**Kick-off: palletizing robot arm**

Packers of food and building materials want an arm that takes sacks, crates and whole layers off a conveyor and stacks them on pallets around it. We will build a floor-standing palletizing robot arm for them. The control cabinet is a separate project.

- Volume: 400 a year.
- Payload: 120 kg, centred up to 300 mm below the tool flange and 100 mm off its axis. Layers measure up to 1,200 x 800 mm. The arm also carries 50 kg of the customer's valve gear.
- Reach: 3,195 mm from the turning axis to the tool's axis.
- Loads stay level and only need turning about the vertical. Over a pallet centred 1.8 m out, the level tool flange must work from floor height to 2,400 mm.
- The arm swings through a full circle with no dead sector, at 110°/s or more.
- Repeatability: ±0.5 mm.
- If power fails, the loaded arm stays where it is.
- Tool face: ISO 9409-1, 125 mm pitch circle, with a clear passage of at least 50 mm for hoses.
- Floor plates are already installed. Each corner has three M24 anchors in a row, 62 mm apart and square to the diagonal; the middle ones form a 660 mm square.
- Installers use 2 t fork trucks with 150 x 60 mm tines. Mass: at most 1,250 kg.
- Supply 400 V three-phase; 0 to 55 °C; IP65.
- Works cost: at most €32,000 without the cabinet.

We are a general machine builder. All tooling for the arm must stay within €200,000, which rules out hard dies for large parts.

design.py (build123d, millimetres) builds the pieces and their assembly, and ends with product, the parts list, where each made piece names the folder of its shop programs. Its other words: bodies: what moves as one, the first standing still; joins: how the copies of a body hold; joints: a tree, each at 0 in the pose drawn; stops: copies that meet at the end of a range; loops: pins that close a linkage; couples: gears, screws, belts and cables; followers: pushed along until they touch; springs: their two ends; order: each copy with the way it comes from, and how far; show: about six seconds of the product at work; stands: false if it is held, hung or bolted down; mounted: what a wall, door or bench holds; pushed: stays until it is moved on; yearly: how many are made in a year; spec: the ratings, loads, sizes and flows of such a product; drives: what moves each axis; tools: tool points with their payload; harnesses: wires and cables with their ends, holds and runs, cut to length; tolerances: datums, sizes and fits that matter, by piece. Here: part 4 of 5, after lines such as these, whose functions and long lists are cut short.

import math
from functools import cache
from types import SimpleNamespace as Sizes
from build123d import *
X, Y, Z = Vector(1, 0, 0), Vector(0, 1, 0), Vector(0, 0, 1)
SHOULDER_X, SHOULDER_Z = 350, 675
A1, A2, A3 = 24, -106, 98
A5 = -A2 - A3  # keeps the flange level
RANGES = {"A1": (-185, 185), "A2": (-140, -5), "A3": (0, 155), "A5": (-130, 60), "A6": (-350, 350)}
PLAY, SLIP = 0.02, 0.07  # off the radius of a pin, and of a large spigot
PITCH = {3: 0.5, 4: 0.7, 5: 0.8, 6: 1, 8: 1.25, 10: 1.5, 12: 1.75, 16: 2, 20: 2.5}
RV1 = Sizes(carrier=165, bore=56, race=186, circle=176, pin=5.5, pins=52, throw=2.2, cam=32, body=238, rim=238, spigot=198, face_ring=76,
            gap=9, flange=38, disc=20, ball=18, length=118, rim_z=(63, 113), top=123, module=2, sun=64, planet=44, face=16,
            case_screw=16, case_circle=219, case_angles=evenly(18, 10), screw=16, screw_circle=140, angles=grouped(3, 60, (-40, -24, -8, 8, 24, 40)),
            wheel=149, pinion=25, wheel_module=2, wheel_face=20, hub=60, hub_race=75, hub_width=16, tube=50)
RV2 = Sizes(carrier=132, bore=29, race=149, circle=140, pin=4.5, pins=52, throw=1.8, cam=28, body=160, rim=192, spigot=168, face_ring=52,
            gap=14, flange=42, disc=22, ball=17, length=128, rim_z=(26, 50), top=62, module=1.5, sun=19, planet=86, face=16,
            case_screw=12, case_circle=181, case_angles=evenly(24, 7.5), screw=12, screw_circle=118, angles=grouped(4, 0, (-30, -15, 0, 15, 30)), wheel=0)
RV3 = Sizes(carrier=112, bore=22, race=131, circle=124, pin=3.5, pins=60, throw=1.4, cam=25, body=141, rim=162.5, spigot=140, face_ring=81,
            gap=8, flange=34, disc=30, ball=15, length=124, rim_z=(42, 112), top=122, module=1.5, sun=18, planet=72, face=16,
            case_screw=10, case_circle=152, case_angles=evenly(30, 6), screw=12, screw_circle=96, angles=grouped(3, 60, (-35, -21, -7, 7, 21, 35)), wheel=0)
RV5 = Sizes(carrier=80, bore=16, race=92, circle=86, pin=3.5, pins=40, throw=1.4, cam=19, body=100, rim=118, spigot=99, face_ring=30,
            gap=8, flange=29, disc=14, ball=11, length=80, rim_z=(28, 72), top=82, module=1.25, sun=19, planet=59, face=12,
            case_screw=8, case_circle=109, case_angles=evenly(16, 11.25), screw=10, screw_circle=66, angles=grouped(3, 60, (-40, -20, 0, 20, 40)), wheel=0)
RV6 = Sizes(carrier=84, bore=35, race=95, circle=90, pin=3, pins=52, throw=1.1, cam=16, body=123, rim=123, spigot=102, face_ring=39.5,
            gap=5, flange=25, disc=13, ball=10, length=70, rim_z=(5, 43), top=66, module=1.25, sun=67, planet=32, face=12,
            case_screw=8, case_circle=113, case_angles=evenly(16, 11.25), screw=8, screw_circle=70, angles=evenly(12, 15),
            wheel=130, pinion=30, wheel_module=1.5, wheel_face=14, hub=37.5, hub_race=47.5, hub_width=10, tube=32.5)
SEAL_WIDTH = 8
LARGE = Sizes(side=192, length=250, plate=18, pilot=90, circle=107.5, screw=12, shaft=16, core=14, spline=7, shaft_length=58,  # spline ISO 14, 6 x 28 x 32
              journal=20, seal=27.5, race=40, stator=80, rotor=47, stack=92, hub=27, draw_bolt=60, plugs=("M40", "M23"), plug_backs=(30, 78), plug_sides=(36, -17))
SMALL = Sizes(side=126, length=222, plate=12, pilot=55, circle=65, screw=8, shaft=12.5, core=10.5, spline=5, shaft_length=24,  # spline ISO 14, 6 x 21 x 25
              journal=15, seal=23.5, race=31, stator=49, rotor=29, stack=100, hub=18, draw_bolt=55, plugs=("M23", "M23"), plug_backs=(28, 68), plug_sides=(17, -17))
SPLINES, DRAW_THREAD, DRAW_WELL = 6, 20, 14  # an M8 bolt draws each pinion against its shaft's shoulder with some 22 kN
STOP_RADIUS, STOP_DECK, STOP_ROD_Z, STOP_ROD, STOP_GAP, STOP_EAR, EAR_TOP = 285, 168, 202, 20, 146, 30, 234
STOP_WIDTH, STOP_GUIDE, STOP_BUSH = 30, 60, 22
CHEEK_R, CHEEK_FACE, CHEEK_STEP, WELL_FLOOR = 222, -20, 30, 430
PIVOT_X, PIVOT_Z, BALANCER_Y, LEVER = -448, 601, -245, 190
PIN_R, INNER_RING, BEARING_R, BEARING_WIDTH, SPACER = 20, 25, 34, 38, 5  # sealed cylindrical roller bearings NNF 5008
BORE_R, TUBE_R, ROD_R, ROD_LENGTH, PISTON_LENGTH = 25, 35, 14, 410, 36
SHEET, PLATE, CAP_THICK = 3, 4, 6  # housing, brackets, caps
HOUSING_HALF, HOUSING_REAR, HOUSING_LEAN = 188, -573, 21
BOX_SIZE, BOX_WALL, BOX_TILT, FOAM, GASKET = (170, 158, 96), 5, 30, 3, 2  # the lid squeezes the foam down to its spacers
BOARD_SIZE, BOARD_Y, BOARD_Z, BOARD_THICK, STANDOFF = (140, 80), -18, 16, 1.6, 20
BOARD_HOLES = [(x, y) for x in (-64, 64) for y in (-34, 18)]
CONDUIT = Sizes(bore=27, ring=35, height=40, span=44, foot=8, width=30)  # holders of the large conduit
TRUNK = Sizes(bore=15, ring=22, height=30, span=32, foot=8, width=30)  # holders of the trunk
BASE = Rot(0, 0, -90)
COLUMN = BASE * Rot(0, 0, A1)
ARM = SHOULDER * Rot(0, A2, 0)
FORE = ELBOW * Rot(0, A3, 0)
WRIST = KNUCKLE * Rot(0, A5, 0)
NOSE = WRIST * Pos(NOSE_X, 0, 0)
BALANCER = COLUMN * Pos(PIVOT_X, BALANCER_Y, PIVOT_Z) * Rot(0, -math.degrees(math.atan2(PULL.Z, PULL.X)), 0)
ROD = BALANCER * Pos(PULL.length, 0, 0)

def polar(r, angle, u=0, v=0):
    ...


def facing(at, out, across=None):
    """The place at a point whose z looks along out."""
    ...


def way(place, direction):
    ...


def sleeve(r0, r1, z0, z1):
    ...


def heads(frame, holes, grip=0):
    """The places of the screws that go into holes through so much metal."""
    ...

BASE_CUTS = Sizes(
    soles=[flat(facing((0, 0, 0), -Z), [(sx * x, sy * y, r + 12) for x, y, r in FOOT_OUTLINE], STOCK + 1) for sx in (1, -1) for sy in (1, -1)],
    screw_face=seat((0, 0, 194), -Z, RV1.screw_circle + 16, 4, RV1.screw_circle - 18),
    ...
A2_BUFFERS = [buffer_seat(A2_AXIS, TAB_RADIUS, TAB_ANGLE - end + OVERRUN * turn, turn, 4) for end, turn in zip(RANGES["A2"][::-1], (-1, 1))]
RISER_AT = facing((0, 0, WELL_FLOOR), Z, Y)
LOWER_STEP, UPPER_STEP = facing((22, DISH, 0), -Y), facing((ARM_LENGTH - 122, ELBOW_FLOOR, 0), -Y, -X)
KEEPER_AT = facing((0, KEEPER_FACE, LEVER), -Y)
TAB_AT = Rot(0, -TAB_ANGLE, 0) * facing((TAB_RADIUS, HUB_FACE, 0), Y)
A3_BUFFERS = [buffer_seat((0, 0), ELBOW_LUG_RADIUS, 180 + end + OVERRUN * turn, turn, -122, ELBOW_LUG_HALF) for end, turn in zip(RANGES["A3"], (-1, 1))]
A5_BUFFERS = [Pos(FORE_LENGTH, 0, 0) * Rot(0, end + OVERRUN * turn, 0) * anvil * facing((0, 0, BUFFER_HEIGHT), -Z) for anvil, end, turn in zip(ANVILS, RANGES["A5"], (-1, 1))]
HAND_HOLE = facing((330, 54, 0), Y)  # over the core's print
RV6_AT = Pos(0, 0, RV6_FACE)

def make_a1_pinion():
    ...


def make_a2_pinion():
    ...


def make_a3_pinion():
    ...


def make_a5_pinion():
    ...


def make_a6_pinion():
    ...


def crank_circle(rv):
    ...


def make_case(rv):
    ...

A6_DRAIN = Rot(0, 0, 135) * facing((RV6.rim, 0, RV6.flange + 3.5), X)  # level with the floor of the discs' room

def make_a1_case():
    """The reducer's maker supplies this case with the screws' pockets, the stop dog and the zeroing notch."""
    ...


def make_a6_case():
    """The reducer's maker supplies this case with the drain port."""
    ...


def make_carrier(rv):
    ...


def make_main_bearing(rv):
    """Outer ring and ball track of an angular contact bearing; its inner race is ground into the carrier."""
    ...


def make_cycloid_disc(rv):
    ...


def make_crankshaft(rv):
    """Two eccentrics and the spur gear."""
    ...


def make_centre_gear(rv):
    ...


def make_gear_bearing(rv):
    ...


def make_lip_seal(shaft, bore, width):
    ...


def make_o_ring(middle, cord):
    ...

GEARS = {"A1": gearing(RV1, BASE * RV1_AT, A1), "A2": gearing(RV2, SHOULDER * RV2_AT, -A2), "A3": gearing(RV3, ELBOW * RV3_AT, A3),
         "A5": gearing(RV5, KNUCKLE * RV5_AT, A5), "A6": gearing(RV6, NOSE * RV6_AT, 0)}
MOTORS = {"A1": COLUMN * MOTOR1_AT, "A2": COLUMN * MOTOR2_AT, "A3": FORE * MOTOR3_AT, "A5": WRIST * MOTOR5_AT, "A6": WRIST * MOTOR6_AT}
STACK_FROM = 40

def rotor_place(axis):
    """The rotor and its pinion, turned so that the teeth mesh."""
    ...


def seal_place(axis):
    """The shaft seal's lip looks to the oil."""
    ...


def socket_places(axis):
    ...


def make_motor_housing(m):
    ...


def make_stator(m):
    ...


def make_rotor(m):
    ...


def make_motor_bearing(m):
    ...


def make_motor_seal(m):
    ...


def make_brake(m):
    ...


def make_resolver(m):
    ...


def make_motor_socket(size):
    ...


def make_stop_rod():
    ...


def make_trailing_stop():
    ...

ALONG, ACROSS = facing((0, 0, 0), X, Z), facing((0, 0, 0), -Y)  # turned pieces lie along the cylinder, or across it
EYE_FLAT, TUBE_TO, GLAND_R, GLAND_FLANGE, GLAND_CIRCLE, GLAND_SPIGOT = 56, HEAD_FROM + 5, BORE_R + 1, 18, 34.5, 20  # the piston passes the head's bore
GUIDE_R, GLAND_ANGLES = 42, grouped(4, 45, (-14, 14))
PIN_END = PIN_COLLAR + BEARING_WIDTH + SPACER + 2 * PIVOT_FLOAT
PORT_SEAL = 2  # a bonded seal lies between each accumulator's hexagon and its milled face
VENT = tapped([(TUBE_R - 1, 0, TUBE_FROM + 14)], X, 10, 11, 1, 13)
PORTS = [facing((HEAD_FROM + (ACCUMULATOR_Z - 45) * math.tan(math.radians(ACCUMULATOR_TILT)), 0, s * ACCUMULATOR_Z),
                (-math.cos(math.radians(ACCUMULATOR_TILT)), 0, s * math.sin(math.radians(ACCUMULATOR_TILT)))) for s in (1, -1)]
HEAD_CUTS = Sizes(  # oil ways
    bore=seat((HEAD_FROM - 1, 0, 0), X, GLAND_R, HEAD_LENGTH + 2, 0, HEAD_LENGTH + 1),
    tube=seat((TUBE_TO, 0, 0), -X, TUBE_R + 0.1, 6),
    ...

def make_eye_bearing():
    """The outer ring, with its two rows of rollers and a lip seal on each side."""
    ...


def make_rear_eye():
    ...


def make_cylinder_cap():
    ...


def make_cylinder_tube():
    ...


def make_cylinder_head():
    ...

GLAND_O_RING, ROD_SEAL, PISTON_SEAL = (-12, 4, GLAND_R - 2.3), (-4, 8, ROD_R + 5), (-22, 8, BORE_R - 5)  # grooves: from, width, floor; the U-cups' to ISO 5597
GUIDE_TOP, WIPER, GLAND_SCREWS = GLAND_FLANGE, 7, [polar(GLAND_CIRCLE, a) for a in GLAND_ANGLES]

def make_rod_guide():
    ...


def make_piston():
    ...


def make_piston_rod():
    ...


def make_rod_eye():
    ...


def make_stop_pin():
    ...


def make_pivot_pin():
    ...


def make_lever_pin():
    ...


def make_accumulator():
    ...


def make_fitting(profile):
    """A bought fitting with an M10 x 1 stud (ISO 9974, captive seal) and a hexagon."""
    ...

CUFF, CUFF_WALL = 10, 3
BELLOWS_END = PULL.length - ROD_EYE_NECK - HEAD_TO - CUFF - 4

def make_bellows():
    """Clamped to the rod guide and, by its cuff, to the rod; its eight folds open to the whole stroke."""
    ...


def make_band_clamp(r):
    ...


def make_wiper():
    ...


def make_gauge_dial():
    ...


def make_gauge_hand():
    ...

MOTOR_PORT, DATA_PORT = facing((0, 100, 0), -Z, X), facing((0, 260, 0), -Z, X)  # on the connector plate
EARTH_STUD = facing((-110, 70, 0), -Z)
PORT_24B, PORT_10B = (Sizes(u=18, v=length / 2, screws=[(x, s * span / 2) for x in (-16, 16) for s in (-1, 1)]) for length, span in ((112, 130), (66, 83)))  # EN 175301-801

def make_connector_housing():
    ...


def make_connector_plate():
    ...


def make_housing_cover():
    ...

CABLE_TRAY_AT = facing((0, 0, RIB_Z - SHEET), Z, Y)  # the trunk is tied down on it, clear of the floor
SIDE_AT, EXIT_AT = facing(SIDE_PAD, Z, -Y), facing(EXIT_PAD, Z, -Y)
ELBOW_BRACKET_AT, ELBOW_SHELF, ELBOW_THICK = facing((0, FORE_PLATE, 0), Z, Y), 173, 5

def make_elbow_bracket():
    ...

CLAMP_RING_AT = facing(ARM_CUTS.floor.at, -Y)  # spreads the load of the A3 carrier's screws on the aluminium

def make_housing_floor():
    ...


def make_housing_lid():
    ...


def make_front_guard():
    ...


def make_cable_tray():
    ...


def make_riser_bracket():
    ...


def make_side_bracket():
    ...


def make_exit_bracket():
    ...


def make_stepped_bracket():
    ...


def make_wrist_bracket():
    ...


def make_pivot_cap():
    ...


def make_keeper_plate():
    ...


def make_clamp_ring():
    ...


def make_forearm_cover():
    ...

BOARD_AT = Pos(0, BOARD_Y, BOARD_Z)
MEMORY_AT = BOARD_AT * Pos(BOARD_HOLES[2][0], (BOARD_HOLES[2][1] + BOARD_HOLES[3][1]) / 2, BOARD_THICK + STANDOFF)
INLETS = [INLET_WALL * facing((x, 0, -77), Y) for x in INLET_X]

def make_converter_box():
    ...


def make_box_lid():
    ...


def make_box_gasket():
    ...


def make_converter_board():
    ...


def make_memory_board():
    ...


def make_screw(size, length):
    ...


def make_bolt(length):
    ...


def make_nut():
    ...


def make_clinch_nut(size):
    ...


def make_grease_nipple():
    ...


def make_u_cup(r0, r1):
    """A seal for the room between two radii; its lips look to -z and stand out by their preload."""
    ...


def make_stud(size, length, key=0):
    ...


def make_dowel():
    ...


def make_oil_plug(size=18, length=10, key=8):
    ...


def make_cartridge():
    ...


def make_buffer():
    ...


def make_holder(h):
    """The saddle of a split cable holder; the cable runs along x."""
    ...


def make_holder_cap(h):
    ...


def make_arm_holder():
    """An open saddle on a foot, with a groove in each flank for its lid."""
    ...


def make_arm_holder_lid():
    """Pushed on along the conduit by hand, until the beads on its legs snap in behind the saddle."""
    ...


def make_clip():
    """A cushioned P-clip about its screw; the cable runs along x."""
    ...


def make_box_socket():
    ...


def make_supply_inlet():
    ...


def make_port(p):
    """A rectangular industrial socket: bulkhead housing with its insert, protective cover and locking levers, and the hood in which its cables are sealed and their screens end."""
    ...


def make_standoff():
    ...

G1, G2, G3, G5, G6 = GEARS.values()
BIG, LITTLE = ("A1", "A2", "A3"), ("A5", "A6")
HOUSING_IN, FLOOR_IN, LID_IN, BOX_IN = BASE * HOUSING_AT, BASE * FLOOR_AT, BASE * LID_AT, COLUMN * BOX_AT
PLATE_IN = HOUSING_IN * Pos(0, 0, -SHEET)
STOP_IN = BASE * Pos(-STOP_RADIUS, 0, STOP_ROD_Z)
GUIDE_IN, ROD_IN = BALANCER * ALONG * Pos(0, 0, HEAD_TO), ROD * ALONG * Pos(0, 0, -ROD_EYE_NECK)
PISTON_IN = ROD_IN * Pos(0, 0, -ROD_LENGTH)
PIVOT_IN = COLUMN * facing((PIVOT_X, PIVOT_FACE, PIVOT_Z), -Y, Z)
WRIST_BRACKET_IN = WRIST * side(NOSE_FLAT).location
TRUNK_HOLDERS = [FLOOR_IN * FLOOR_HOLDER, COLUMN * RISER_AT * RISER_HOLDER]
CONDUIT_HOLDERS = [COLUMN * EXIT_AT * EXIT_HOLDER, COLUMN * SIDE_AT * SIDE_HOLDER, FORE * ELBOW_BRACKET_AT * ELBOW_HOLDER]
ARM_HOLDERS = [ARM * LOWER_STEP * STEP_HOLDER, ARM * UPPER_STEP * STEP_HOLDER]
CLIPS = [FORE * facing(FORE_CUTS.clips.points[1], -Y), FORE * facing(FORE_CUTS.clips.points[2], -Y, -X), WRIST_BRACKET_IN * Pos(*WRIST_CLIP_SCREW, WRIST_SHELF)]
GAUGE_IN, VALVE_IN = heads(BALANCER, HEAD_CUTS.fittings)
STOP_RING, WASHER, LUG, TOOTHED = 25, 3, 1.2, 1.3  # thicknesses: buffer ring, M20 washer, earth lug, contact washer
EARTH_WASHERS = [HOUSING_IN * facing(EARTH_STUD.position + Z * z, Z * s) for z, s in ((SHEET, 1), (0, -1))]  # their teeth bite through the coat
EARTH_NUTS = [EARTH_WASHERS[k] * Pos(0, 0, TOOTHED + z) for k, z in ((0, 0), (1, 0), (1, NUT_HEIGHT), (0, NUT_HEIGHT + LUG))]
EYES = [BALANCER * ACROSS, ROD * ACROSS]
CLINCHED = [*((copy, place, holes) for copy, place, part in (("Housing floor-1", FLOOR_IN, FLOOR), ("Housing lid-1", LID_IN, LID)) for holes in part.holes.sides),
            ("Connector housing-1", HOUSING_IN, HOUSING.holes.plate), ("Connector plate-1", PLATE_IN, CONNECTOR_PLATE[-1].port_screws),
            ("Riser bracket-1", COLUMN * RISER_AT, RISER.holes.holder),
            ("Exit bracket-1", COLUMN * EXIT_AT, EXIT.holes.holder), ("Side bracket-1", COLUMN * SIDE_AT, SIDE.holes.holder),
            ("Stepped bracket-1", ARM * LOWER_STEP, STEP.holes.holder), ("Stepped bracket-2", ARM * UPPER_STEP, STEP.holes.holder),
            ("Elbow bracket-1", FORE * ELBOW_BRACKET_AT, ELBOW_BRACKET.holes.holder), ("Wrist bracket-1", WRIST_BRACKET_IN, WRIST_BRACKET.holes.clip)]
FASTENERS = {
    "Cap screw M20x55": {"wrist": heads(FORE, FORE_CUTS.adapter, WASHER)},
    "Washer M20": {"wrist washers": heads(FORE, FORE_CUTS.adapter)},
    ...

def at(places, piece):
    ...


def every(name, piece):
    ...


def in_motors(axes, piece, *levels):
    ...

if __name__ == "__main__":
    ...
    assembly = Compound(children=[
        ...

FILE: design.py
        COLUMN * facing((0, 0, WELL_FLOOR), -Z) * make_lip_seal(RV1.tube, RV1.tube + 10, 12),  # Tube seal-1
        STOP_IN * ACROSS * make_stop_rod(),  # Stop rod-1
        STOP_IN * make_trailing_stop(),  # Trailing stop-1
        *at([STOP_IN * facing((0, 0, 0), Y * s) for s in (-1, 1)], sleeve(STOP_ROD + PLAY, STOP_BUSH, 0, STOP_GUIDE / 2)),  # Stop bush
        *at([STOP_IN * facing(Y * s * STOP_GAP, -Y * s) for s in (1, -1)], sleeve(STOP_ROD - 0.5, 31.5, 0, STOP_RING)),  # Buffer ring
        ARM * TAB_AT * make_stop_pin(),  # Stop pin-1
        ARM * CLAMP_RING_AT * make_clamp_ring(),  # Clamp ring-1
        G1.case * make_a1_case(),  # A1 reducer case-1
        G1.carrier * make_carrier(RV1),  # A1 carrier-1
        *at(G1.cranks, make_crankshaft(RV1)),  # A1 crankshaft
        *at(G1.discs, make_cycloid_disc(RV1)),  # A1 cycloid disc
        *at(G1.bearings, make_main_bearing(RV1)),  # A1 main bearing
        G1.seal * make_lip_seal(RV1.carrier - SLIP, RV1.race, SEAL_WIDTH),  # A1 lip seal-1
        G1.o_ring * make_o_ring(RV1.spigot - 0.9, 3),  # A1 case O-ring-1
        G1.face_ring * make_o_ring(RV1.face_ring, 3),  # A1 face O-ring-1
        G1.sun * make_centre_gear(RV1),  # A1 centre gear-1
        *at(G1.gear_bearings, make_gear_bearing(RV1)),  # A1 gear bearing
        G2.case * make_case(RV2),  # A2 reducer case-1
        G2.carrier * make_carrier(RV2),  # A2 carrier-1
        *at(G2.cranks, make_crankshaft(RV2)),  # A2 crankshaft
        *at(G2.discs, make_cycloid_disc(RV2)),  # A2 cycloid disc
        *at(G2.bearings, make_main_bearing(RV2)),  # A2 main bearing
        G2.seal * make_lip_seal(RV2.carrier - SLIP, RV2.race, SEAL_WIDTH),  # A2 lip seal-1
        G2.o_ring * make_o_ring(RV2.spigot - 0.9, 3),  # A2 case O-ring-1
        G2.face_ring * make_o_ring(RV2.face_ring, 3),  # A2 face O-ring-1
        G3.case * make_case(RV3),  # A3 reducer case-1
        G3.carrier * make_carrier(RV3),  # A3 carrier-1
        *at(G3.cranks, make_crankshaft(RV3)),  # A3 crankshaft
        *at(G3.discs, make_cycloid_disc(RV3)),  # A3 cycloid disc
        *at(G3.bearings, make_main_bearing(RV3)),  # A3 main bearing
        G3.seal * make_lip_seal(RV3.carrier - SLIP, RV3.race, SEAL_WIDTH),  # A3 lip seal-1
        G3.o_ring * make_o_ring(RV3.spigot - 0.9, 3),  # A3 case O-ring-1
        G3.face_ring * make_o_ring(RV3.face_ring, 3),  # A3 face O-ring-1
        G5.case * make_case(RV5),  # A5 reducer case-1
        G5.carrier * make_carrier(RV5),  # A5 carrier-1
        *at(G5.cranks, make_crankshaft(RV5)),  # A5 crankshaft
        *at(G5.discs, make_cycloid_disc(RV5)),  # A5 cycloid disc
        *at(G5.bearings, make_main_bearing(RV5)),  # A5 main bearing
        G5.seal * make_lip_seal(RV5.carrier - SLIP, RV5.race, SEAL_WIDTH),  # A5 lip seal-1
        G5.o_ring * make_o_ring(RV5.spigot - 0.9, 3),  # A5 case O-ring-1
        G5.face_ring * make_o_ring(RV5.face_ring, 3),  # A5 face O-ring-1
        G6.case * make_a6_case(),  # A6 reducer case-1
        G6.carrier * make_carrier(RV6),  # A6 carrier-1
        *at(G6.cranks, make_crankshaft(RV6)),  # A6 crankshaft
        *at(G6.discs, make_cycloid_disc(RV6)),  # A6 cycloid disc
        *at(G6.bearings, make_main_bearing(RV6)),  # A6 main bearing
        G6.seal * make_lip_seal(RV6.carrier - SLIP, RV6.race, SEAL_WIDTH),  # A6 lip seal-1
        G6.o_ring * make_o_ring(RV6.spigot - 0.9, 3),  # A6 case O-ring-1
        G6.face_ring * make_o_ring(RV6.face_ring, 3),  # A6 face O-ring-1
        G6.sun * make_centre_gear(RV6),  # A6 centre gear-1
        *at(G6.gear_bearings, make_gear_bearing(RV6)),  # A6 gear bearing
        *in_motors(BIG, make_motor_housing(LARGE)),  # Large motor
        *in_motors(BIG, make_stator(LARGE)),  # Large stator
        *at(map(rotor_place, BIG), make_rotor(LARGE)),  # Large rotor
        *in_motors(BIG, make_motor_bearing(LARGE), 4, STACK_FROM + LARGE.stack + 50),  # Large rotor bearing
        *in_motors(BIG, make_brake(LARGE)),  # Large brake
        *in_motors(BIG, make_resolver(LARGE)),  # Large resolver
        *in_motors(BIG, make_o_ring(LARGE.pilot + 3, 2), 0.55),  # Large motor O-ring
        *at(map(seal_place, BIG), make_motor_seal(LARGE)),  # Large shaft seal
        *at([socket_places(axis)[0] for axis in BIG], make_motor_socket("M40")),  # Large power socket
        *at([socket_places(axis)[1] for axis in BIG], make_motor_socket("M23")),  # Large motor socket
        *in_motors(LITTLE, make_motor_housing(SMALL)),  # Small motor
        *in_motors(LITTLE, make_stator(SMALL)),  # Small stator
        *at(map(rotor_place, LITTLE), make_rotor(SMALL)),  # Small rotor
        *in_motors(LITTLE, make_motor_bearing(SMALL), 4, STACK_FROM + SMALL.stack + 50),  # Small rotor bearing
        *in_motors(LITTLE, make_brake(SMALL)),  # Small brake
        *in_motors(LITTLE, make_resolver(SMALL)),  # Small resolver
        *in_motors(LITTLE, make_o_ring(SMALL.pilot + 3, 2), 0.55),  # Small motor O-ring
        *at(map(seal_place, LITTLE), make_motor_seal(SMALL)),  # Small shaft seal
        *at([place for axis in LITTLE for place in socket_places(axis)], make_motor_socket("M23")),  # Small motor socket
        rotor_place("A1") * make_a1_pinion(),  # A1 pinion-1
        rotor_place("A2") * make_a2_pinion(),  # A2 pinion-1
        rotor_place("A3") * make_a3_pinion(),  # A3 pinion-1
        rotor_place("A5") * make_a5_pinion(),  # A5 pinion-1
        rotor_place("A6") * make_a6_pinion(),  # A6 pinion-1
        BALANCER * ACROSS * make_rear_eye(),  # Rear eye-1
        BALANCER * ALONG * make_cylinder_cap(),  # Cylinder cap-1
        BALANCER * ALONG * make_cylinder_tube(),  # Cylinder tube-1
        BALANCER * make_cylinder_head(),  # Cylinder head-1
        GUIDE_IN * make_rod_guide(),  # Rod guide-1
        GUIDE_IN * Pos(0, 0, GLAND_O_RING[0] + 2) * make_o_ring(GLAND_R - 1, 3),  # Guide O-ring-1
        GUIDE_IN * Pos(0, 0, sum(ROD_SEAL[:2])) * make_u_cup(ROD_R, ROD_SEAL[2]),  # Rod seal-1
        GUIDE_IN * Pos(0, 0, GUIDE_TOP - WIPER) * make_wiper(),  # Rod wiper-1
        GUIDE_IN * make_bellows(),  # Bellows-1
        GUIDE_IN * Pos(0, 0, GUIDE_TOP / 2) * make_band_clamp(GUIDE_R + CUFF_WALL),  # Large bellows clamp-1
        GUIDE_IN * Pos(0, 0, BELLOWS_END) * sleeve(ROD_R, ROD_R + CUFF_WALL, 0, CUFF),  # Bellows cuff-1
        GUIDE_IN * Pos(0, 0, BELLOWS_END + CUFF / 2) * make_band_clamp(ROD_R + CUFF_WALL),  # Small bellows clamp-1
        ROD_IN * make_piston_rod(),  # Piston rod-1
        ROD_IN * Pos(0, 0, 20) * make_stud(16, 45),  # Rod stud-1
        PISTON_IN * make_piston(),  # Piston-1
        PISTON_IN * facing((0, 0, PISTON_SEAL[0]), -Z) * make_u_cup(PISTON_SEAL[2], BORE_R),  # Piston seal-1
        ROD * ACROSS * make_rod_eye(),  # Rod eye-1
        *at(EYES, make_eye_bearing()),  # Eye bearing
        *at(EYES, sleeve(PIN_R, INNER_RING, -BEARING_WIDTH / 2, BEARING_WIDTH / 2)),  # Eye bearing inner ring
        *at([EYES[0], EYES[1] * Rot(180, 0, 0)], sleeve(PIN_R + 0.1, INNER_RING, BEARING_WIDTH / 2, BEARING_WIDTH / 2 + SPACER)),  # Spacer ring
        PIVOT_IN * make_pivot_pin(),  # Pivot pin-1
        PIVOT_IN * Pos(0, 0, PIN_END) * make_pivot_cap(),  # Pivot cap-1
        ARM * KEEPER_AT * make_lever_pin(),  # Lever pin-1
        ARM * KEEPER_AT * make_keeper_plate(),  # Keeper plate-1
        *at([BALANCER * place * Pos(0, 0, PORT_SEAL) for place in PORTS], make_accumulator()),  # Accumulator
        GAUGE_IN * make_fitting([(6, 6), (6, 10), (30, 10), (32, 12), (32, 34), (29, 34), (29, 31)]),  # Pressure gauge-1
        GAUGE_IN * make_gauge_dial(),  # Gauge dial-1
        GAUGE_IN * make_gauge_hand(),  # Gauge hand-1
        VALVE_IN * make_fitting([(6, 6), (6, 12), (10, 12), (10, 28), (8, 30)]),  # Filling valve-1
        heads(BALANCER, HEAD_CUTS.galleries[0])[0] * make_fitting([(6, 6), (6, 9), (11, 9), (11, 34), (8, 36)]),  # Bursting disc-1
        heads(BALANCER, HEAD_CUTS.galleries[1])[0] * make_fitting([(4, 7)]),  # Gallery plug-1
        heads(BALANCER * ALONG, VENT)[0] * make_fitting([(6, 6), (6, 10), (10, 10), (10, 30), (6, 32), (6, 42)]),  # Breather-1
        HOUSING_IN * make_connector_housing(),  # Connector housing-1
        FLOOR_IN * make_housing_floor(),  # Housing floor-1
        LID_IN * make_housing_lid(),  # Housing lid-1
        *at([HOUSING_IN * facing((x, 0, 0), X) for x in (HOUSING_HALF, -HOUSING_HALF - SHEET)], make_housing_cover()),  # Housing cover
        PLATE_IN * make_connector_plate(),  # Connector plate-1
        PLATE_IN * MOTOR_PORT * make_port(PORT_24B),  # Motor connector-1
        PLATE_IN * DATA_PORT * make_port(PORT_10B),  # Data connector-1
        HOUSING_IN * EARTH_STUD * Pos(0, 0, 20) * make_stud(8, 40),  # Earth stud-1
        *at(EARTH_NUTS, make_nut()),  # Earth nut
        *at(EARTH_WASHERS, sleeve(4.1, 9, 0, TOOTHED)),  # Contact washer M8
        BASE * make_front_guard(),  # Front guard-1
        BASE * CABLE_TRAY_AT * make_cable_tray(),  # Cable tray-1
        COLUMN * RISER_AT * make_riser_bracket(),  # Riser bracket-1
        COLUMN * SIDE_AT * make_side_bracket(),  # Side bracket-1
        COLUMN * EXIT_AT * make_exit_bracket(),  # Exit bracket-1
        *at([ARM * LOWER_STEP, ARM * UPPER_STEP], make_stepped_bracket()),  # Stepped bracket
        FORE * ELBOW_BRACKET_AT * make_elbow_bracket(),  # Elbow bracket-1
        WRIST_BRACKET_IN * make_wrist_bracket(),  # Wrist bracket-1
        FORE * HAND_HOLE * make_forearm_cover(),  # Forearm cover-1
        *at(TRUNK_HOLDERS, make_holder(TRUNK)),  # Trunk holder
        *at(CONDUIT_HOLDERS, make_holder(CONDUIT)),  # Conduit holder
        *at(TRUNK_HOLDERS, make_holder_cap(TRUNK)),  # Trunk holder cap
        *at(CONDUIT_HOLDERS, make_holder_cap(CONDUIT)),  # Conduit holder cap
        *at(ARM_HOLDERS, make_arm_holder()),  # Arm holder
        *at(ARM_HOLDERS, make_arm_holder_lid()),  # Arm holder lid
        *at(CLIPS, make_clip()),  # Conduit clip
        BOX_IN * make_converter_box(),  # Converter box-1
        BOX_IN * Pos(0, 0, BOX_SIZE[2]) * make_box_gasket(),  # Box gasket-1
        BOX_IN * Pos(0, 0, BOX_SIZE[2] + GASKET) * make_box_lid(),  # Box lid-1
        BOX_IN * BOARD_AT * make_converter_board(),  # Converter board-1
        BOX_IN * MEMORY_AT * make_memory_board(),  # Memory board-1
        *at([BOX_IN * BOARD_AT * Pos(x, y, BOARD_THICK) for x, y in BOARD_HOLES[2:]], make_standoff()),  # Standoff
        *at([BOX_IN * place for place in INLETS[:-1]], make_box_socket()),  # Box socket
        BOX_IN * INLETS[-1] * make_supply_inlet(),  # Supply inlet-1
        *every("Cap screw M20x55", make_screw(20, 55)),  # Cap screw M20x55
        *every("Cap screw M16x70", make_screw(16, 70)),  # Cap screw M16x70
        *every("Cap screw M16x40", make_screw(16, 40)),  # Cap screw M16x40
        *every("Cap screw M12x50", make_screw(12, 50)),  # Cap screw M12x50
        *every("Cap screw M12x40", make_screw(12, 40)),  # Cap screw M12x40
        *every("Cap screw M10x90", make_screw(10, 90)),  # Cap screw M10x90
        *every("Cap screw M10x25", make_screw(10, 25)),  # Cap screw M10x25
        *every("Cap screw M8x60", make_screw(8, 60)),  # Cap screw M8x60
        *every("Cap screw M8x55", make_screw(8, 55)),  # Cap screw M8x55
        *every("Cap screw M8x30", make_screw(8, 30)),  # Cap screw M8x30
        *every("Cap screw M8x20", make_screw(8, 20)),  # Cap screw M8x20
        *every("Cap screw M6x60", make_screw(6, 60)),  # Cap screw M6x60
        *every("Cap screw M6x55", make_screw(6, 55)),  # Cap screw M6x55
        *every("Cap screw M6x16", make_screw(6, 16)),  # Cap screw M6x16
        *every("Cap screw M6x12", make_screw(6, 12)),  # Cap screw M6x12
        *every("Cap screw M5x12", make_screw(5, 12)),  # Cap screw M5x12
        *every("Cap screw M4x10", make_screw(4, 10)),  # Cap screw M4x10
        *every("Cap screw M3x6", make_screw(3, 6)),  # Cap screw M3x6
        *every("Hexagon bolt M8x16", make_bolt(16)),  # Hexagon bolt M8x16
        *every("Earth screw M6x12", make_screw(6, 12)),  # Earth screw M6x12
        *every("Contact washer M6", sleeve(3.05, 7, 0, TOOTHED)),  # Contact washer M6
        *every("Set screw M8x25", make_stud(8, 25, 4)),  # Set screw M8x25
        *every("Clinch nut M6", make_clinch_nut(6)),  # Clinch nut M6
        *every("Clinch nut M4", make_clinch_nut(4)),  # Clinch nut M4
        *every("Washer M20", sleeve(10.5, 18.5, 0, WASHER)),  # Washer M20
        *every("Bonded seal M22", sleeve(11.35, 15, 0, PORT_SEAL)),  # Bonded seal M22
        *every("Bonded seal M16", sleeve(8.35, 12, 0, 1.5)),  # Bonded seal M16
        *every("Bonded seal M6", sleeve(3.35, 5.5, 0, 1)),  # Bonded seal M6
        *every("Lid spacer", sleeve(2.65, 5, 0, GASKET)),  # Lid spacer
        *every("Dowel pin", make_dowel()),  # Dowel pin
        *every("Grease nipple", make_grease_nipple()),  # Grease nipple
        *every("Oil plug", make_oil_plug()),  # Oil plug
        *every("Small oil plug", make_oil_plug(10, 8, 5)),  # Small oil plug
        *every("Zeroing cartridge", make_cartridge()),  # Zeroing cartridge
        *every("Stop buffer", make_buffer()),  # Stop buffer
    ])


# ================================================================ product


def named(piece, *numbers):
    return [f"{piece}-{n}" for n in numbers]


def one(*pieces):
    return [f"{piece}-1" for piece in pieces]


def holders(kind, *numbers):
    return named(f"{kind} holder", *numbers) + named(f"{kind} holder cap", *numbers)


def job(*jobs):
    """The copies of the standard parts that do these jobs."""
    return [f"{piece}-{n}" for piece, sets in FASTENERS.items()
            for n, name in enumerate((name for name, places in sets.items() for _ in places), 1) if name in jobs]


def xyz(vector):
    return [round(v, 4) for v in vector]


def point(frame, *p):
    return xyz((frame * Pos(*p)).position)


def motor_parts(axis):
    """The copies of one motor: what is fixed, and its rotor."""
    size, n = ("Large", BIG.index(axis) + 1) if axis in BIG else ("Small", LITTLE.index(axis) + 1)
    fixed = [f"{size} {part}-{n}" for part in ("motor", "stator", "brake", "resolver", "motor O-ring", "shaft seal")]
    sockets = [f"Large power socket-{n}", f"Large motor socket-{n}"] if axis in BIG else named("Small motor socket", 2 * n - 1, 2 * n)
    return Sizes(fixed=fixed + named(f"{size} rotor bearing", 2 * n - 1, 2 * n) + sockets, stator=fixed[1], rotor=f"{size} rotor-{n}", sockets=sockets)


def reducer_parts(axis):
    hollow = GEARS[axis].rv.wheel
    case = one(f"{axis} reducer case", f"{axis} lip seal", f"{axis} case O-ring") + named(f"{axis} main bearing", 1, 2) + named(f"{axis} gear bearing", *[2][:hollow])
    carrier = one(f"{axis} carrier", f"{axis} face O-ring") + named(f"{axis} gear bearing", *[1][:hollow])
    running = named(f"{axis} crankshaft", 1, 2, 3) + named(f"{axis} cycloid disc", 1, 2) + named(f"{axis} centre gear", *[1][:hollow])
    return Sizes(case=case, carrier=carrier, all=case + carrier + running)


def made(material, finish, *names):
    return {name: {"folder": name.lower().replace(" ", "_"), "material": material, "finish": finish} for name in names}


def bought(what, material, finish, grams=None, stud=None):
    """stud: the diameter, pitch and length of the thread under its face."""
    entry = {"bought": what, "material": material, "finish": finish, **({"grams": grams} if grams else {})}
    if stud:
        entry["threads"] = [{"male": True, "d": stud[0], "pitch": stud[1], "from": [0, 0, 0], "to": [0, 0, -stud[2]]}]
    return entry


ORANGE, BLACK = "#f2690d paint", "#1c1d20 paint"
# Per axis: the links of carrier and case, the case's turn for one of the joint, rated and peak torque, speed, and the case's finish.
# A rated torque is the reducer's, or what the motor gives through it at 85% if that is less. At full reach the balancer takes some 5,300 of the 8,500 N m on A2.
# The level forearm asks 3,330 N m of A3, which therefore has the 325 mm, 4,900 N m reducer; its peak is the inverter's current limit.
AXES = {"A1": Sizes(carrier="base", case="column", sense=1, rated=3900, peak=9800, speed=124, finish=ORANGE),
        "A2": Sizes(carrier="column", case="link arm", sense=-1, rated=5400, peak=13500, speed=115, finish=ORANGE),
        "A3": Sizes(carrier="link arm", case="forearm", sense=1, rated=4900, peak=7800, speed=112, finish=ORANGE),
        "A5": Sizes(carrier="forearm", case="wrist", sense=1, rated=1150, peak=3200, speed=217, finish=ORANGE),
        "A6": Sizes(carrier="flange", case="wrist", sense=-1, rated=980, peak=2450, speed=242, finish=BLACK)}
MOTOR_LINKS = {"A1": "column", "A2": "column", "A3": "forearm", "A5": "wrist", "A6": "wrist"}


def sun_ratio(axis):
    """Turns of the sun gear on the motor's link for one turn of the case on the carrier."""
    rv = GEARS[axis].rv
    return -rv.pins * rv.planet / rv.sun - (MOTOR_LINKS[axis] == AXES[axis].case)


def total_ratio(axis):
    rv = GEARS[axis].rv
    return abs(sun_ratio(axis)) * (rv.wheel / rv.pinion if rv.wheel else 1)


def reducer_pieces(axis):
    rv, ratio = GEARS[axis].rv, total_ratio(axis)
    what = f"{'hollow ' * bool(rv.wheel)}two-stage cycloidal reducer with main bearings, {2 * rv.rim:g} mm, ratio {ratio:.2f}"
    pieces = {f"{axis} {part}": bought(what, "steel", "steel") for part in ["carrier", "crankshaft", "cycloid disc", "main bearing"] + ["centre gear", "gear bearing"] * bool(rv.wheel)}
    pieces[f"{axis} carrier"]["threads"] = [{"male": False, "d": rv.screw, "pitch": PITCH[rv.screw], "from": xyz((*polar(rv.screw_circle, a), 0)),
                                             "to": xyz((*polar(rv.screw_circle, a), 2 * rv.screw + 3))} for a in rv.angles]
    port = {"threads": [{"male": False, "d": 10, "pitch": 1, "from": point(A6_DRAIN, 0, 0, 0), "to": point(A6_DRAIN, 0, 0, -12)}]} if rv is RV6 else {}
    return {**pieces, f"{axis} reducer case": {**bought(what, "steel", AXES[axis].finish), **port},
            **{f"{axis} {part}": bought(what, "rubber FKM", "black rubber") for part in ("lip seal", "case O-ring", "face O-ring")}}


def motor_pieces(size, m, what, grams):
    parts = (("motor", "aluminium", BLACK), ("stator", "steel", "copper"), ("rotor", "steel", "steel"), ("rotor bearing", "steel", "steel"), ("brake", "steel", "blackened steel"),
             ("resolver", "steel", "brass"), ("motor O-ring", "rubber NBR", "black rubber"), ("shaft seal", "rubber FKM", "black rubber"),
             ("motor socket", "zinc", "blackened steel"), ("power socket", "zinc", "blackened steel"))
    pieces = {f"{size} {part}": bought(what, material, finish, g) for (part, material, finish), g in zip(parts, grams)}
    pieces[f"{size} rotor"]["threads"] = [{"male": False, "d": 8, "pitch": PITCH[8], "from": [0, 0, -m.shaft_length], "to": [0, 0, DRAW_THREAD + 4 - m.shaft_length]}]
    return pieces


EYE_BEARING = "sealed double-row cylindrical roller bearing NNF 5008, 40 x 68 x 38, C 80 kN, with grease groove"
BELLOWS = "vented rod bellows, cuffs 28 and 84, 105 to 330 long, NBR"
GAUGE = "back-entry pressure gauge 63, 0 to 400 bar, M10x1"
PIECES = {
    **made("ductile iron", BLACK, "Base"),
    **made("ductile iron", ORANGE, "Column"),
    **made("aluminium A356", ORANGE, "Link arm", "Forearm", "Wrist housing"),  # heat-treated to T6 before they are machined
    **made("aluminium A356", BLACK, "Converter box"),
    **made("alloy steel 42CrMo4", "steel", "Tool flange", "Wrist adapter", "Pivot pin", "Lever pin", "Stop pin"),
    **made("alloy steel 42CrMo4", "blackened steel", "Stop rod", "Trailing stop"),
    **made("steel C45", "blackened steel", "Cable tube", "Wrist sleeve", "Rod eye"),
    **made("case-hardening steel 16MnCr5", "steel", *(f"{axis} pinion" for axis in AXES)),
    **made("structural steel S355", BLACK, "Rear eye", "Cylinder cap", "Cylinder tube", "Cylinder head"),
    **made("cast iron", "steel", "Piston", "Rod guide"),
    **made("hardened shaft steel", "chrome", "Piston rod"),
    **made("mild steel S235", BLACK, "Connector housing", "Connector plate", "Housing cover", "Housing floor", "Housing lid", "Riser bracket", "Pivot cap", "Keeper plate"),
    **made("structural steel S355", BLACK, "Front guard", "Side bracket", "Exit bracket", "Stepped bracket", "Elbow bracket", "Wrist bracket"),
    **made("structural steel S355", "blackened steel", "Clamp ring"),
    **made("aluminium 5052-H32", ORANGE, "Forearm cover"),
    **made("aluminium 5052-H32", BLACK, "Box lid"),
    **made("aluminium 5052-H32", "aluminium", "Cable tray"),
    **made("foam", "black rubber", "Box gasket"),  # closed-cell EPDM
    **made("FR4", "green", "Converter board", "Memory board"),
    **{name: entry for axis in AXES for name, entry in reducer_pieces(axis).items()},
    **motor_pieces("Large", LARGE, "AC servomotor 400 V, 27 N m, 4500 rpm, with shaft seal, resolver, temperature sensor and 24 V brake 36 N m", (6300, 9600, 5800, 350, 2100, 300, 2, 16, 100, 250)),
    **motor_pieces("Small", SMALL, "AC servomotor 400 V, 11 N m, 4500 rpm, with shaft seal, resolver, temperature sensor and 24 V brake 14 N m", (3300, 4500, 2600, 150, 950, 150, 1, 14, 100)),
    **{name: {"bought": f"{standard} {name.split()[-1]}", "finish": finish} for name in FASTENERS
       for kind, standard, finish in (("Cap screw", "ISO4762", "blackened steel"), ("Hexagon bolt", "ISO4017", "zinc steel"), ("Set screw", "ISO4026", "blackened steel"),
                                      ("Earth screw", "ISO4762", "zinc steel"), ("Clinch nut", "CLINCH", "zinc steel"), ("Washer", "ISO7089", "blackened steel"))
       if name.startswith(kind)},
    "Earth nut": {"bought": "ISO4032 M8"},
    "Earth stud": {"bought": "ROD M8x40"},
    "Rod stud": bought("stud bolt M16x45, rolled thread, class 10.9", "steel", "blackened steel", 60, (16, 2, 45)),  # tightened to 200 N m by the rod's flats
    "Contact washer M6": bought("toothed contact washer 6.1 x 14 x 1.3, spring steel, zinc flake", "steel", "zinc steel", 1.2),  # the teeth of both are not drawn
    "Contact washer M8": bought("toothed contact washer 8.2 x 18 x 1.3, spring steel, zinc flake", "steel", "zinc steel", 2),
    "Dowel pin": bought("hardened dowel pin 8 m6 x 20, steel, ISO 8734", "hardened steel, 60 HRC", "ground steel", 7.89),
    "Bonded seal M22": bought("bonded seal M22, self-centring, 22.7 x 30 x 2, nitrile, 400 bar", "steel", "zinc steel", 4),
    "Bonded seal M16": bought("bonded seal M16, 16.7 x 24 x 1.5, nitrile, 400 bar", "steel", "zinc steel", 2.5),  # the rubber lips of all three are not drawn
    "Bonded seal M6": bought("bonded seal M6, 6.7 x 11 x 1, nitrile, 400 bar", "steel", "zinc steel", 0.4),
    "Lid spacer": bought("round spacer 5.3 x 10 x 2, aluminium", "aluminium", "aluminium", 0.3),
    "Grease nipple": bought("flush grease nipple M6, DIN 3405 A", "steel", "zinc steel", 2, (6, 1, 6)),
    "Guide O-ring": {"bought": "ORING 47x3"},
    "Sleeve seal": bought("rotary shaft seal 65 x 85 x 10, type A, NBR", "rubber NBR", "black rubber", 35),
    "Tube seal": bought("rotary shaft seal 100 x 120 x 12, type A, NBR", "rubber NBR", "black rubber", 65),
    "Rod seal": bought("U-cup for a 28 mm rod, groove 38 x 8, polyurethane, 400 bar", "TPU", "blue rubber", 4),
    "Piston seal": bought("U-cup for a 50 mm piston, groove 40 x 8, polyurethane, 400 bar", "TPU", "blue rubber", 6),
    "Rod wiper": bought("press-in rod wiper 28 x 38 x 7/10, polyurethane", "TPU", "blue rubber", 5),
    "Bellows": bought(BELLOWS, "rubber NBR", "black rubber", 126),
    "Bellows cuff": bought(BELLOWS, "rubber NBR", "black rubber", 4),
    "Large bellows clamp": bought("stepless ear clamp 90 x 8, stainless", "stainless steel 304", "blackened steel", 16),
    "Small bellows clamp": bought("stepless ear clamp 34 x 8, stainless", "stainless steel 304", "stainless steel", 7),
    "Stop bush": bought("wrapped dry bush 40 x 44 x 30, ISO 3547, PTFE on bronze on steel", "phosphor bronze", "bronze", 60),
    "Buffer ring": bought("elastomer spring 63 x 39 x 25, polyurethane 95 Shore A", "TPU", "black rubber", 58),
    "Stop buffer": bought("stop buffer 40 x 20, elastomer on a steel plate, M8 stud", "steel", "#e9e6dc plastic", 60, (8, 1.25, 12)),  # pad, plate and stud are one piece
    "Eye bearing": bought(EYE_BEARING, "steel", "steel", 350),
    "Eye bearing inner ring": bought(EYE_BEARING, "steel", "steel", 200),
    "Spacer ring": bought("spacer ring 40 x 50 x 5, hardened steel", "steel", "blackened steel", 27),
    "Accumulator": bought("diaphragm accumulator 1 l, 400 bar, nitrogen precharge 156 bar, M22x1.5", "steel", "#3c4147 paint", 4400, (22, 1.5, 14)),
    "Pressure gauge": bought(GAUGE, "stainless steel 304", "stainless steel", 190, (10, 1, 8)),
    "Gauge dial": bought(GAUGE, "aluminium", "white paint", 10),
    "Gauge hand": bought(GAUGE, "aluminium", BLACK, 0.2),
    "Filling valve": bought("filling and test coupling M10x1 with check valve and cap, 630 bar", "steel", "yellow plastic", 60, (10, 1, 8)),
    "Bursting disc": bought("bursting disc plug M10x1, 400 bar", "steel", "zinc steel", 80, (10, 1, 8)),
    "Gallery plug": bought("hexagon screw plug M10x1 with seal, 400 bar", "steel", "zinc steel", 15, (10, 1, 8)),
    "Breather": bought("breather filter M10x1", "steel", "zinc steel", 45, (10, 1, 8)),
    "Oil plug": bought("magnetic taper screw plug DIN906 M18x1.5, steel, hexagon socket 8", "steel", "zinc steel", 18, (18, 1.5, 10)),
    "Small oil plug": bought("magnetic taper screw plug DIN906 M10x1, steel, hexagon socket 5", "steel", "zinc steel", 4, (10, 1, 8)),
    "Zeroing cartridge": bought("gauge cartridge M12x1 with cap, oil-tight, sprung pin 45 long with 8 of travel", "steel", "zinc steel", 40, (12, 1, 12)),
    "Box socket": bought("screened M12 panel socket, female, 8 poles, with leads and O-ring, for a tapped M12x1.5 hole, nickel-plated brass, IP67", "brass C360", "nickel", 16, (12, 1.5, 8)),
    "Supply inlet": bought("screened M12 panel socket, male, 12 poles, with leads and O-ring, for a tapped M12x1.5 hole, nickel-plated brass, IP67", "brass C360", "nickel", 15, (12, 1.5, 8)),
    "Trunk holder": bought("lower half of a split cable clamp 26 mm, polyamide with elastomer lining, two M6", "PA6", "black plastic", 35),
    "Trunk holder cap": bought("upper half of a split cable clamp 26 mm, polyamide with elastomer lining, two M6", "PA6", "black plastic", 20),
    "Conduit holder": bought("lower half of a split conduit clamp 54 mm, polyamide, two M6", "PA6", "black plastic", 65),
    "Conduit holder cap": bought("upper half of a split conduit clamp 54 mm, polyamide, two M6", "PA6", "black plastic", 30),
    "Arm holder": bought("conduit support 54 mm for a sliding lid, polyamide, two M6", "PA6", "black plastic", 60),
    "Arm holder lid": bought("sliding snap lid for a conduit support 54 mm, polyamide", "PA6", "black plastic", 45),
    "Conduit clip": bought("cushioned steel P-clip 25 mm, one M6", "steel", "black rubber", 18),
    "Motor connector": bought("heavy-duty bulkhead socket 24B with cover and EMC rear hood, IP65, modular, 32 poles, 500 V, 70 A for the large motors", "aluminium", "dark grey paint", 750),
    "Data connector": bought("heavy-duty bulkhead socket 10B with cover and EMC rear hood, IP65, screened data insert, 8 poles, 50 V 5 A", "aluminium", "dark grey paint", 400),
    "Standoff": {**bought("hexagon standoff M3 x 20, male and female, brass", "brass C360", "brass", 4),
                 "threads": [{"male": True, "d": 3, "pitch": 0.5, "from": [0, 0, 0], "to": [0, 0, -7]},
                             {"male": False, "d": 3, "pitch": 0.5, "from": [0, 0, STANDOFF], "to": [0, 0, STANDOFF - 7]}]},
}

BOX_SOCKETS = named("Box socket", *range(1, len(INLETS))) + one("Supply inlet")

BODIES = {
    "base": one("Base"),
    "column": one("Column", "Tube seal", "Pivot pin", "Eye bearing inner ring", "Spacer ring", "Pivot cap", "Riser bracket", "Side bracket", "Exit bracket", "Converter box", "Box gasket", "Box lid",
                  "Converter board", "Memory board") + named("Standoff", 1, 2) + BOX_SOCKETS + holders("Trunk", 2) + holders("Conduit", 1, 2)
    + job("A1 case", "A2 carrier", "A1 motor", "A2 motor", "riser", "side bracket", "exit bracket", "pivot cap", "trunk holder 2", "conduit holder 1", "conduit holder 2",
          "box", "box washers", "box lid", "lid spacers", "converter", "memory", "A1 oil", "A2 zero", "A2 buffer 1", "A2 buffer 2"),
    "link arm": one("Link arm", "Stop pin", "Clamp ring", "Lever pin", "Keeper plate") + named("Stepped bracket", 1, 2) + named("Arm holder", 1, 2) + named("Arm holder lid", 1, 2)
    + ["Eye bearing inner ring-2", "Spacer ring-2"]
    + job("A2 case", "A3 carrier", "keeper", "steps", "arm holder 1", "arm holder 2", "A2 oil", "A2 drain", "arm earth", "arm earth washer"),
    "forearm": one("Forearm", "Wrist adapter", "Elbow bracket", "Forearm cover") + holders("Conduit", 3) + named("Conduit clip", 1, 2)
    + job("A3 case", "A3 motor", "A5 carrier", "wrist", "wrist washers", "elbow bracket", "conduit holder 3", "clip 1", "clip 2", "cover", "A3 oil", "A3 drain", "A3 zero", "A5 zero",
          "A3 buffer 1", "A3 buffer 2", "A5 buffer 1", "A5 buffer 2", "forearm earth", "forearm earth washer", "forearm spare", "forearm spare washer"),
    "wrist": one("Wrist housing", "Sleeve seal", "Wrist bracket") + ["Conduit clip-3"]
    + job("A5 case", "A6 case", "A5 motor", "A6 motor", "wrist bracket", "clip 3", "wrist oil", "A5 drain", "A6 drain", "A6 zero",
          "wrist earth", "wrist earth washer", "wrist spare", "wrist spare washer"),
    "flange": one("Tool flange", "Wrist sleeve") + job("A6 carrier", "flange dowel"),
    "balancer cylinder": one("Rear eye", "Cylinder cap", "Cylinder tube", "Cylinder head", "Rod guide", "Guide O-ring", "Rod seal", "Rod wiper", "Bellows", "Large bellows clamp", "Eye bearing",
                             "Pressure gauge", "Gauge dial", "Gauge hand", "Filling valve", "Bursting disc", "Gallery plug", "Breather") + named("Accumulator", 1, 2) + job("rod guide", "rear nipple", "port seal 1", "port seal 2"),
    "balancer rod": one("Piston rod", "Piston", "Piston seal", "Rod stud", "Rod eye", "Bellows cuff", "Small bellows clamp") + ["Eye bearing-2"] + job("piston", "piston washer", "rod nipple"),
    "trailing stop": one("Trailing stop") + named("Stop bush", 1, 2),
}
NUTS = [(nut, copy) for k, (copy, _, _) in enumerate(CLINCHED) for nut in job(f"nuts {k}")]
for copies in BODIES.values():
    copies += [nut for nut, copy in NUTS if copy in copies]


def joint(name, on, moves, frame, axis, kind="hinge", **more):
    return {"name": name, "type": kind, "on": on, "moves": moves, "at": xyz(frame.position), "axis": list(way(frame, axis)), **more}


def travel(axis):
    return [end - {"A1": A1, "A2": A2, "A3": A3, "A5": A5, "A6": 0}[axis] for end in RANGES[axis]]


def pull(a2):
    """The balancer's length and its angle about y."""
    x, z = polar(LEVER, 90 - a2, SHOULDER_X - PIVOT_X, SHOULDER_Z - PIVOT_Z)
    return math.hypot(x, z), -math.degrees(math.atan2(z, x))


STROKES, SWINGS = zip(*([v - here for v, here in zip(pull(a2), pull(A2))] for a2 in range(RANGES["A2"][0], RANGES["A2"][1] + 1)))
STOP_TRAVEL = STOP_GAP - STOP_RING - STOP_GUIDE / 2
JOINTS = [
    joint("A1", "base", "column", COLUMN, Z, range=travel("A1")),
    joint("A2", "column", "link arm", ARM, Y, range=travel("A2")),
    joint("A3", "link arm", "forearm", FORE, Y, range=travel("A3")),
    joint("A5", "forearm", "wrist", WRIST, Y, range=travel("A5")),
    joint("A6", "wrist", "flange", NOSE * RV6_AT, Z, range=travel("A6")),
    joint("balancer swing", "column", "balancer cylinder", BALANCER, Y, range=[min(SWINGS), max(SWINGS)]),
    joint("balancer stroke", "balancer cylinder", "balancer rod", BALANCER, X, "slide", range=[min(STROKES), max(STROKES)]),
    joint("trailing stop", "base", "trailing stop", STOP_IN, Y, "slide", range=[-STOP_TRAVEL, STOP_TRAVEL]),
]
COUPLES, DRIVES = [], []
for axis, a in AXES.items():
    g, motor, reducer, link = GEARS[axis], motor_parts(axis), reducer_parts(axis), MOTOR_LINKS[axis]
    BODIES[a.case] += reducer.case
    BODIES[a.carrier] += reducer.carrier
    BODIES[link] += motor.fixed
    BODIES[f"{axis} rotor"] = [motor.rotor, f"{axis} pinion-1", *job(f"{axis} pinion")]
    JOINTS.append(joint(f"{axis} rotor", link, f"{axis} rotor", facing(MOTORS[axis].position, way(g.case, Z)), Z))
    DRIVES.append({"joint": axis, "by": [motor.stator, motor.rotor], "rated": a.rated, "peak": a.peak, "speed": a.speed, "brake": True})
    COUPLES += [{"follows": f"{axis} disc {n}", "drive": axis, "ratio": -a.sense * g.rv.pins, "unit": True,
                 "between": [f"{axis} cycloid disc-{n}", (reducer.carrier if axis == "A6" else reducer.case)[0]]} for n in (1, 2)]
    for n, place in enumerate(g.cranks, 1):
        BODIES[f"{axis} crank {n}"] = named(f"{axis} crankshaft", n)
        JOINTS.append(joint(f"{axis} crank {n}", a.carrier, f"{axis} crank {n}", place, Z))
        COUPLES.append({"follows": f"{axis} crank {n}", "drive": f"{axis} disc 1", "ratio": -1, "between": [f"{axis} cycloid disc-1", f"{axis} crankshaft-{n}"], "unit": True})
    for n, place in enumerate(g.discs, 1):
        BODIES[f"{axis} disc {n}"] = named(f"{axis} cycloid disc", n)
        JOINTS.append(joint(f"{axis} disc {n}", f"{axis} crank 1", f"{axis} disc {n}", Pos(way(g.carrier, X) * crank_circle(g.rv)) * place, Z))
    sun = {"drive": f"{axis} crank 1", "ratio": sun_ratio(axis) / g.rv.pins}
    if g.rv.wheel:
        BODIES[f"{axis} centre gear"] = one(f"{axis} centre gear")
        JOINTS.append(joint(f"{axis} centre gear", link, f"{axis} centre gear", g.sun, Z))
        COUPLES += [{"follows": f"{axis} centre gear", **sun, "between": one(f"{axis} centre gear", f"{axis} crankshaft"), "unit": True},
                    {"follows": f"{axis} rotor", "drive": f"{axis} centre gear", "ratio": -g.rv.wheel / g.rv.pinion, "between": one(f"{axis} pinion", f"{axis} centre gear")}]
    else:
        COUPLES.append({"follows": f"{axis} rotor", **sun, "between": one(f"{axis} pinion", f"{axis} crankshaft")})

# ---------------------------------------------------------------- order of assembly
# The gear rooms of A1 to A6 take 4.1, 2.4, 1.9, 0.6 and 1.0 l of oil, and keep a quarter or more of air for it to expand into.
# Gear rooms and balancer are filled last, through their plugs and valve; oil is no piece and has no step


def put(copies, frame, direction, distance=120):
    return {"put": [copies] if isinstance(copies, str) else copies, "from": list(way(frame, direction)), "travel": distance}


def led(copies, frame, *moves):
    return {"put": [copies], "path": [list(way(frame, move)) for move in moves]}


def group(name, first, *steps):
    return {"group": name, "steps": [{"put": [first] if isinstance(first, str) else first}, *steps]}


def fit_motor(axis):
    motor, place = motor_parts(axis), rotor_place(axis)
    return [group(f"{axis} drive", [*motor.fixed, motor.rotor], put(f"{axis} pinion-1", place, -Z), put(job(f"{axis} pinion"), place, -Z, 160)),
            put(f"@{axis} drive", place, Z, 400), put(job(f"{axis} motor"), place, Z, 300)]


def onto_holder(copies, kind, n):
    """The trunk's holders lie low in the housing and at the rim of the column's well, and are reached from above."""
    place = {"Trunk": TRUNK_HOLDERS, "Conduit": CONDUIT_HOLDERS}[kind][n - 1]
    return {"put": copies, "path": [list(way(place, Z * 70))] + [list(Z * 250)] * (kind == "Trunk")}


def close_holder(kind, n):
    """Cap and screws go on once the cable set lies in the saddle."""
    return [onto_holder(copies, kind, n) for copies in (named(f"{kind} holder cap", n), job(f"{kind.lower()} holder {n}"))]


def arm_holder(name, n):
    place = ARM_HOLDERS[n - 1]
    return clinched(name, f"Stepped bracket-{n}", put(f"Arm holder-{n}", place, Z, 60), put(job(f"arm holder {n}"), place, Z, 80))


def clinched(name, first, *steps):
    """A sheet with its nuts pressed in, and what else is fitted to it on the bench."""
    return group(name, first, *(put(job(f"nuts {k}"), place, -holes.out, 10) for k, (copy, place, holes) in enumerate(CLINCHED) if copy == first), *steps)


def fit_buffers(axis, frame, places):
    return [put(job(f"{axis} buffer {n}"), frame * place, Z, 30) for n, place in enumerate(places, 1)]


ORDER = [
    {"put": ["Base-1"]},
    clinched("floor", "Housing floor-1"),
    put("@floor", BASE, Z),
    put(job("floor"), BASE, Z),
    put("Cable tube-1", BASE, Z),
    put(job("A1 drain"), BASE, BASE_CUTS.drain.out, 40),
    group("trailing stop", "Trailing stop-1", put("Stop bush-1", BASE, Y, 80), put("Stop bush-2", BASE, Y, 50)),
    put("@trailing stop", BASE, Z),
    put(named("Buffer ring", 1, 2), BASE, Z),
    put("Stop rod-1", BASE, Y, 420),
    put(job("A1 zero"), BASE, Y),
    put(job("stop rod") + one("Front guard"), BASE, Z, 160),
    put(job("guard"), BASE, Z, 160),
    group("turntable", "Column-1", put(reducer_parts("A1").all, COLUMN, -Z, 200), put(job("A1 case"), COLUMN, -Z), put("Pivot pin-1", COLUMN, -Y),
          *fit_buffers("A2", COLUMN, A2_BUFFERS), put(job("A2 zero"), COLUMN, Y)),
    put("@turntable", BASE, Z, 260),
    put(job("A1 carrier"), BASE, -Z, 100),
    put("Cable tray-1", BASE, -Z, 60),
    put(job("tray"), BASE, -Z, 70),
    put(one("Tube seal") + job("A1 oil"), COLUMN, Z, 400),
    clinched("riser", "Riser bracket-1"),
    put("@riser", COLUMN, Z, 400),
    put(job("riser"), COLUMN, Z, 400),
    arm_holder("lower holder", 1),
    arm_holder("upper holder", 2),
    group("link arm", "Link arm-1", put(reducer_parts("A2").all, ARM, Y, 200), put(job("A2 case") + one("Stop pin"), ARM, Y),
          led("@lower holder", ARM, -X * 70, -Y * 240), led("@upper holder", ARM, -Y * 2, X * 80, -Y * 200), put(job("steps", "A2 oil"), ARM, -Y, 220), put(job("A2 drain"), ARM, -X, 40)),
    put("@link arm", COLUMN, -Y, 300),
    put(job("A2 carrier"), COLUMN, Y, 260),
    group("forearm", "Forearm-1", put(reducer_parts("A3").all, FORE, -Y, 200), put(job("A3 case", "A5 zero"), FORE, -Y), *fit_buffers("A3", FORE, A3_BUFFERS),
          *fit_buffers("A5", FORE, A5_BUFFERS), put("Forearm cover-1", FORE, Y), put(job("cover", "A3 zero"), FORE, Y), put(job("A3 oil"), FORE, Z), put(job("A3 drain"), FORE, -Z)),
    put("@forearm", FORE, Y, 200),
    put("Clamp ring-1", ARM, -Y, 200),
    put(job("A3 carrier"), ARM, -Y, 200),
    group("flange", "Tool flange-1", put(job("flange dowel"), WRIST, Z, 30)),
    group("wrist", "Wrist housing-1", put(reducer_parts("A6").all, WRIST, -Z, 160), put(job("A6 case"), WRIST, -Z), put("Wrist sleeve-1", WRIST, -Z, 160),
          put("@flange", WRIST, -Z), put(job("A6 carrier", "A5 drain"), WRIST, -Z), put(job("A6 drain"), G6.case * A6_DRAIN, Z, 30), put(one("Sleeve seal") + job("wrist oil"), WRIST, Z),
          put(reducer_parts("A5").all, WRIST, -Y, 200), put(job("A5 case", "A6 zero"), WRIST, -Y), put("Wrist adapter-1", WRIST, -Y), put(job("A5 carrier"), WRIST, -Y)),
    put("@wrist", FORE, Y, 200),
    put(job("wrist washers"), FORE, -Y, 160),
    put(job("wrist"), FORE, -Y, 160),
    *(step for axis in AXES for step in fit_motor(axis)),
    group("piston", "Piston-1", put("Piston seal-1", ROD, -X, 40)),
    group("guide", "Rod guide-1", put("Guide O-ring-1", ROD, -X, 30), put("Rod seal-1", ROD, X, 30), put("Rod wiper-1", ROD, X, 30)),
    group("rod", "Piston rod-1", put("@guide", ROD, -X, 340), put("@piston", ROD, -X), put(job("piston washer"), ROD, -X), put(job("piston"), ROD, -X)),
    group("balancer", "Cylinder tube-1", put("Cylinder cap-1", ROD, -X), put("Rear eye-1", ROD, -X), put("Cylinder head-1", ROD, X),  # welded, then honed, bored, washed and painted
          put("@rod", ROD, X, 360), put(job("rod guide"), ROD, X, 160), put(one("Bellows", "Bellows cuff"), ROD, X, 200), put(one("Large bellows clamp", "Small bellows clamp"), ROD, X, 200),
          put("Rod stud-1", ROD, X), put("Rod eye-1", ROD, X), *(put([f"Eye bearing-{n}", f"Eye bearing inner ring-{n}"], ROD, -Y) for n in (1, 2)),
          put("Filling valve-1", ROD, -Y), put("Spacer ring-2", ROD, Y),
          *(put(copies, BALANCER * place, Z, 40) for n, place in enumerate(PORTS, 1) for copies in (job(f"port seal {n}"), f"Accumulator-{n}")),
          put(one("Pressure gauge", "Gauge dial", "Gauge hand"), ROD, -Y), put(one("Bursting disc", "Breather") + job("rear nipple", "rod nipple"), ROD, Z), put("Gallery plug-1", ROD, -Z)),
    {**put("@balancer", COLUMN, -Y, 250), "turn": {"at": xyz(BALANCER.position), "axis": list(way(COLUMN, Y)), "angle": 11}},
    put("Spacer ring-1", COLUMN, -Y),
    put(one("Pivot cap", "Lever pin"), COLUMN, -Y, 180),
    put("Keeper plate-1", COLUMN, -Y),
    put(job("pivot cap", "keeper"), COLUMN, -Y),
    group("converter box", "Converter box-1", put(BOX_SOCKETS, BOX_IN * INLETS[0], Z, 30)),
    led("@converter box", BOX_IN, Z * 4, -Y * 45, Z * 150),
    put(job("box washers"), BOX_IN, Z),
    put(job("box"), BOX_IN, Z),
    put("Converter board-1", BOX_IN, Z),
    put(job("converter") + named("Standoff", 1, 2), BOX_IN, Z),
    put("Memory board-1", BOX_IN, Z),
    put(job("memory"), BOX_IN, Z),
    clinched("exit holder", "Exit bracket-1"),
    clinched("side holder", "Side bracket-1"),
    put("@exit holder", COLUMN, -Y, 200),
    put("@side holder", COLUMN, -Y, 200),
    put(job("exit bracket", "side bracket"), COLUMN, -Y, 30),
    clinched("elbow bracket", "Elbow bracket-1"),
    clinched("wrist bracket", "Wrist bracket-1"),
    put("@elbow bracket", FORE, -Y, 30),
    put("@wrist bracket", FORE, -Y, 30),
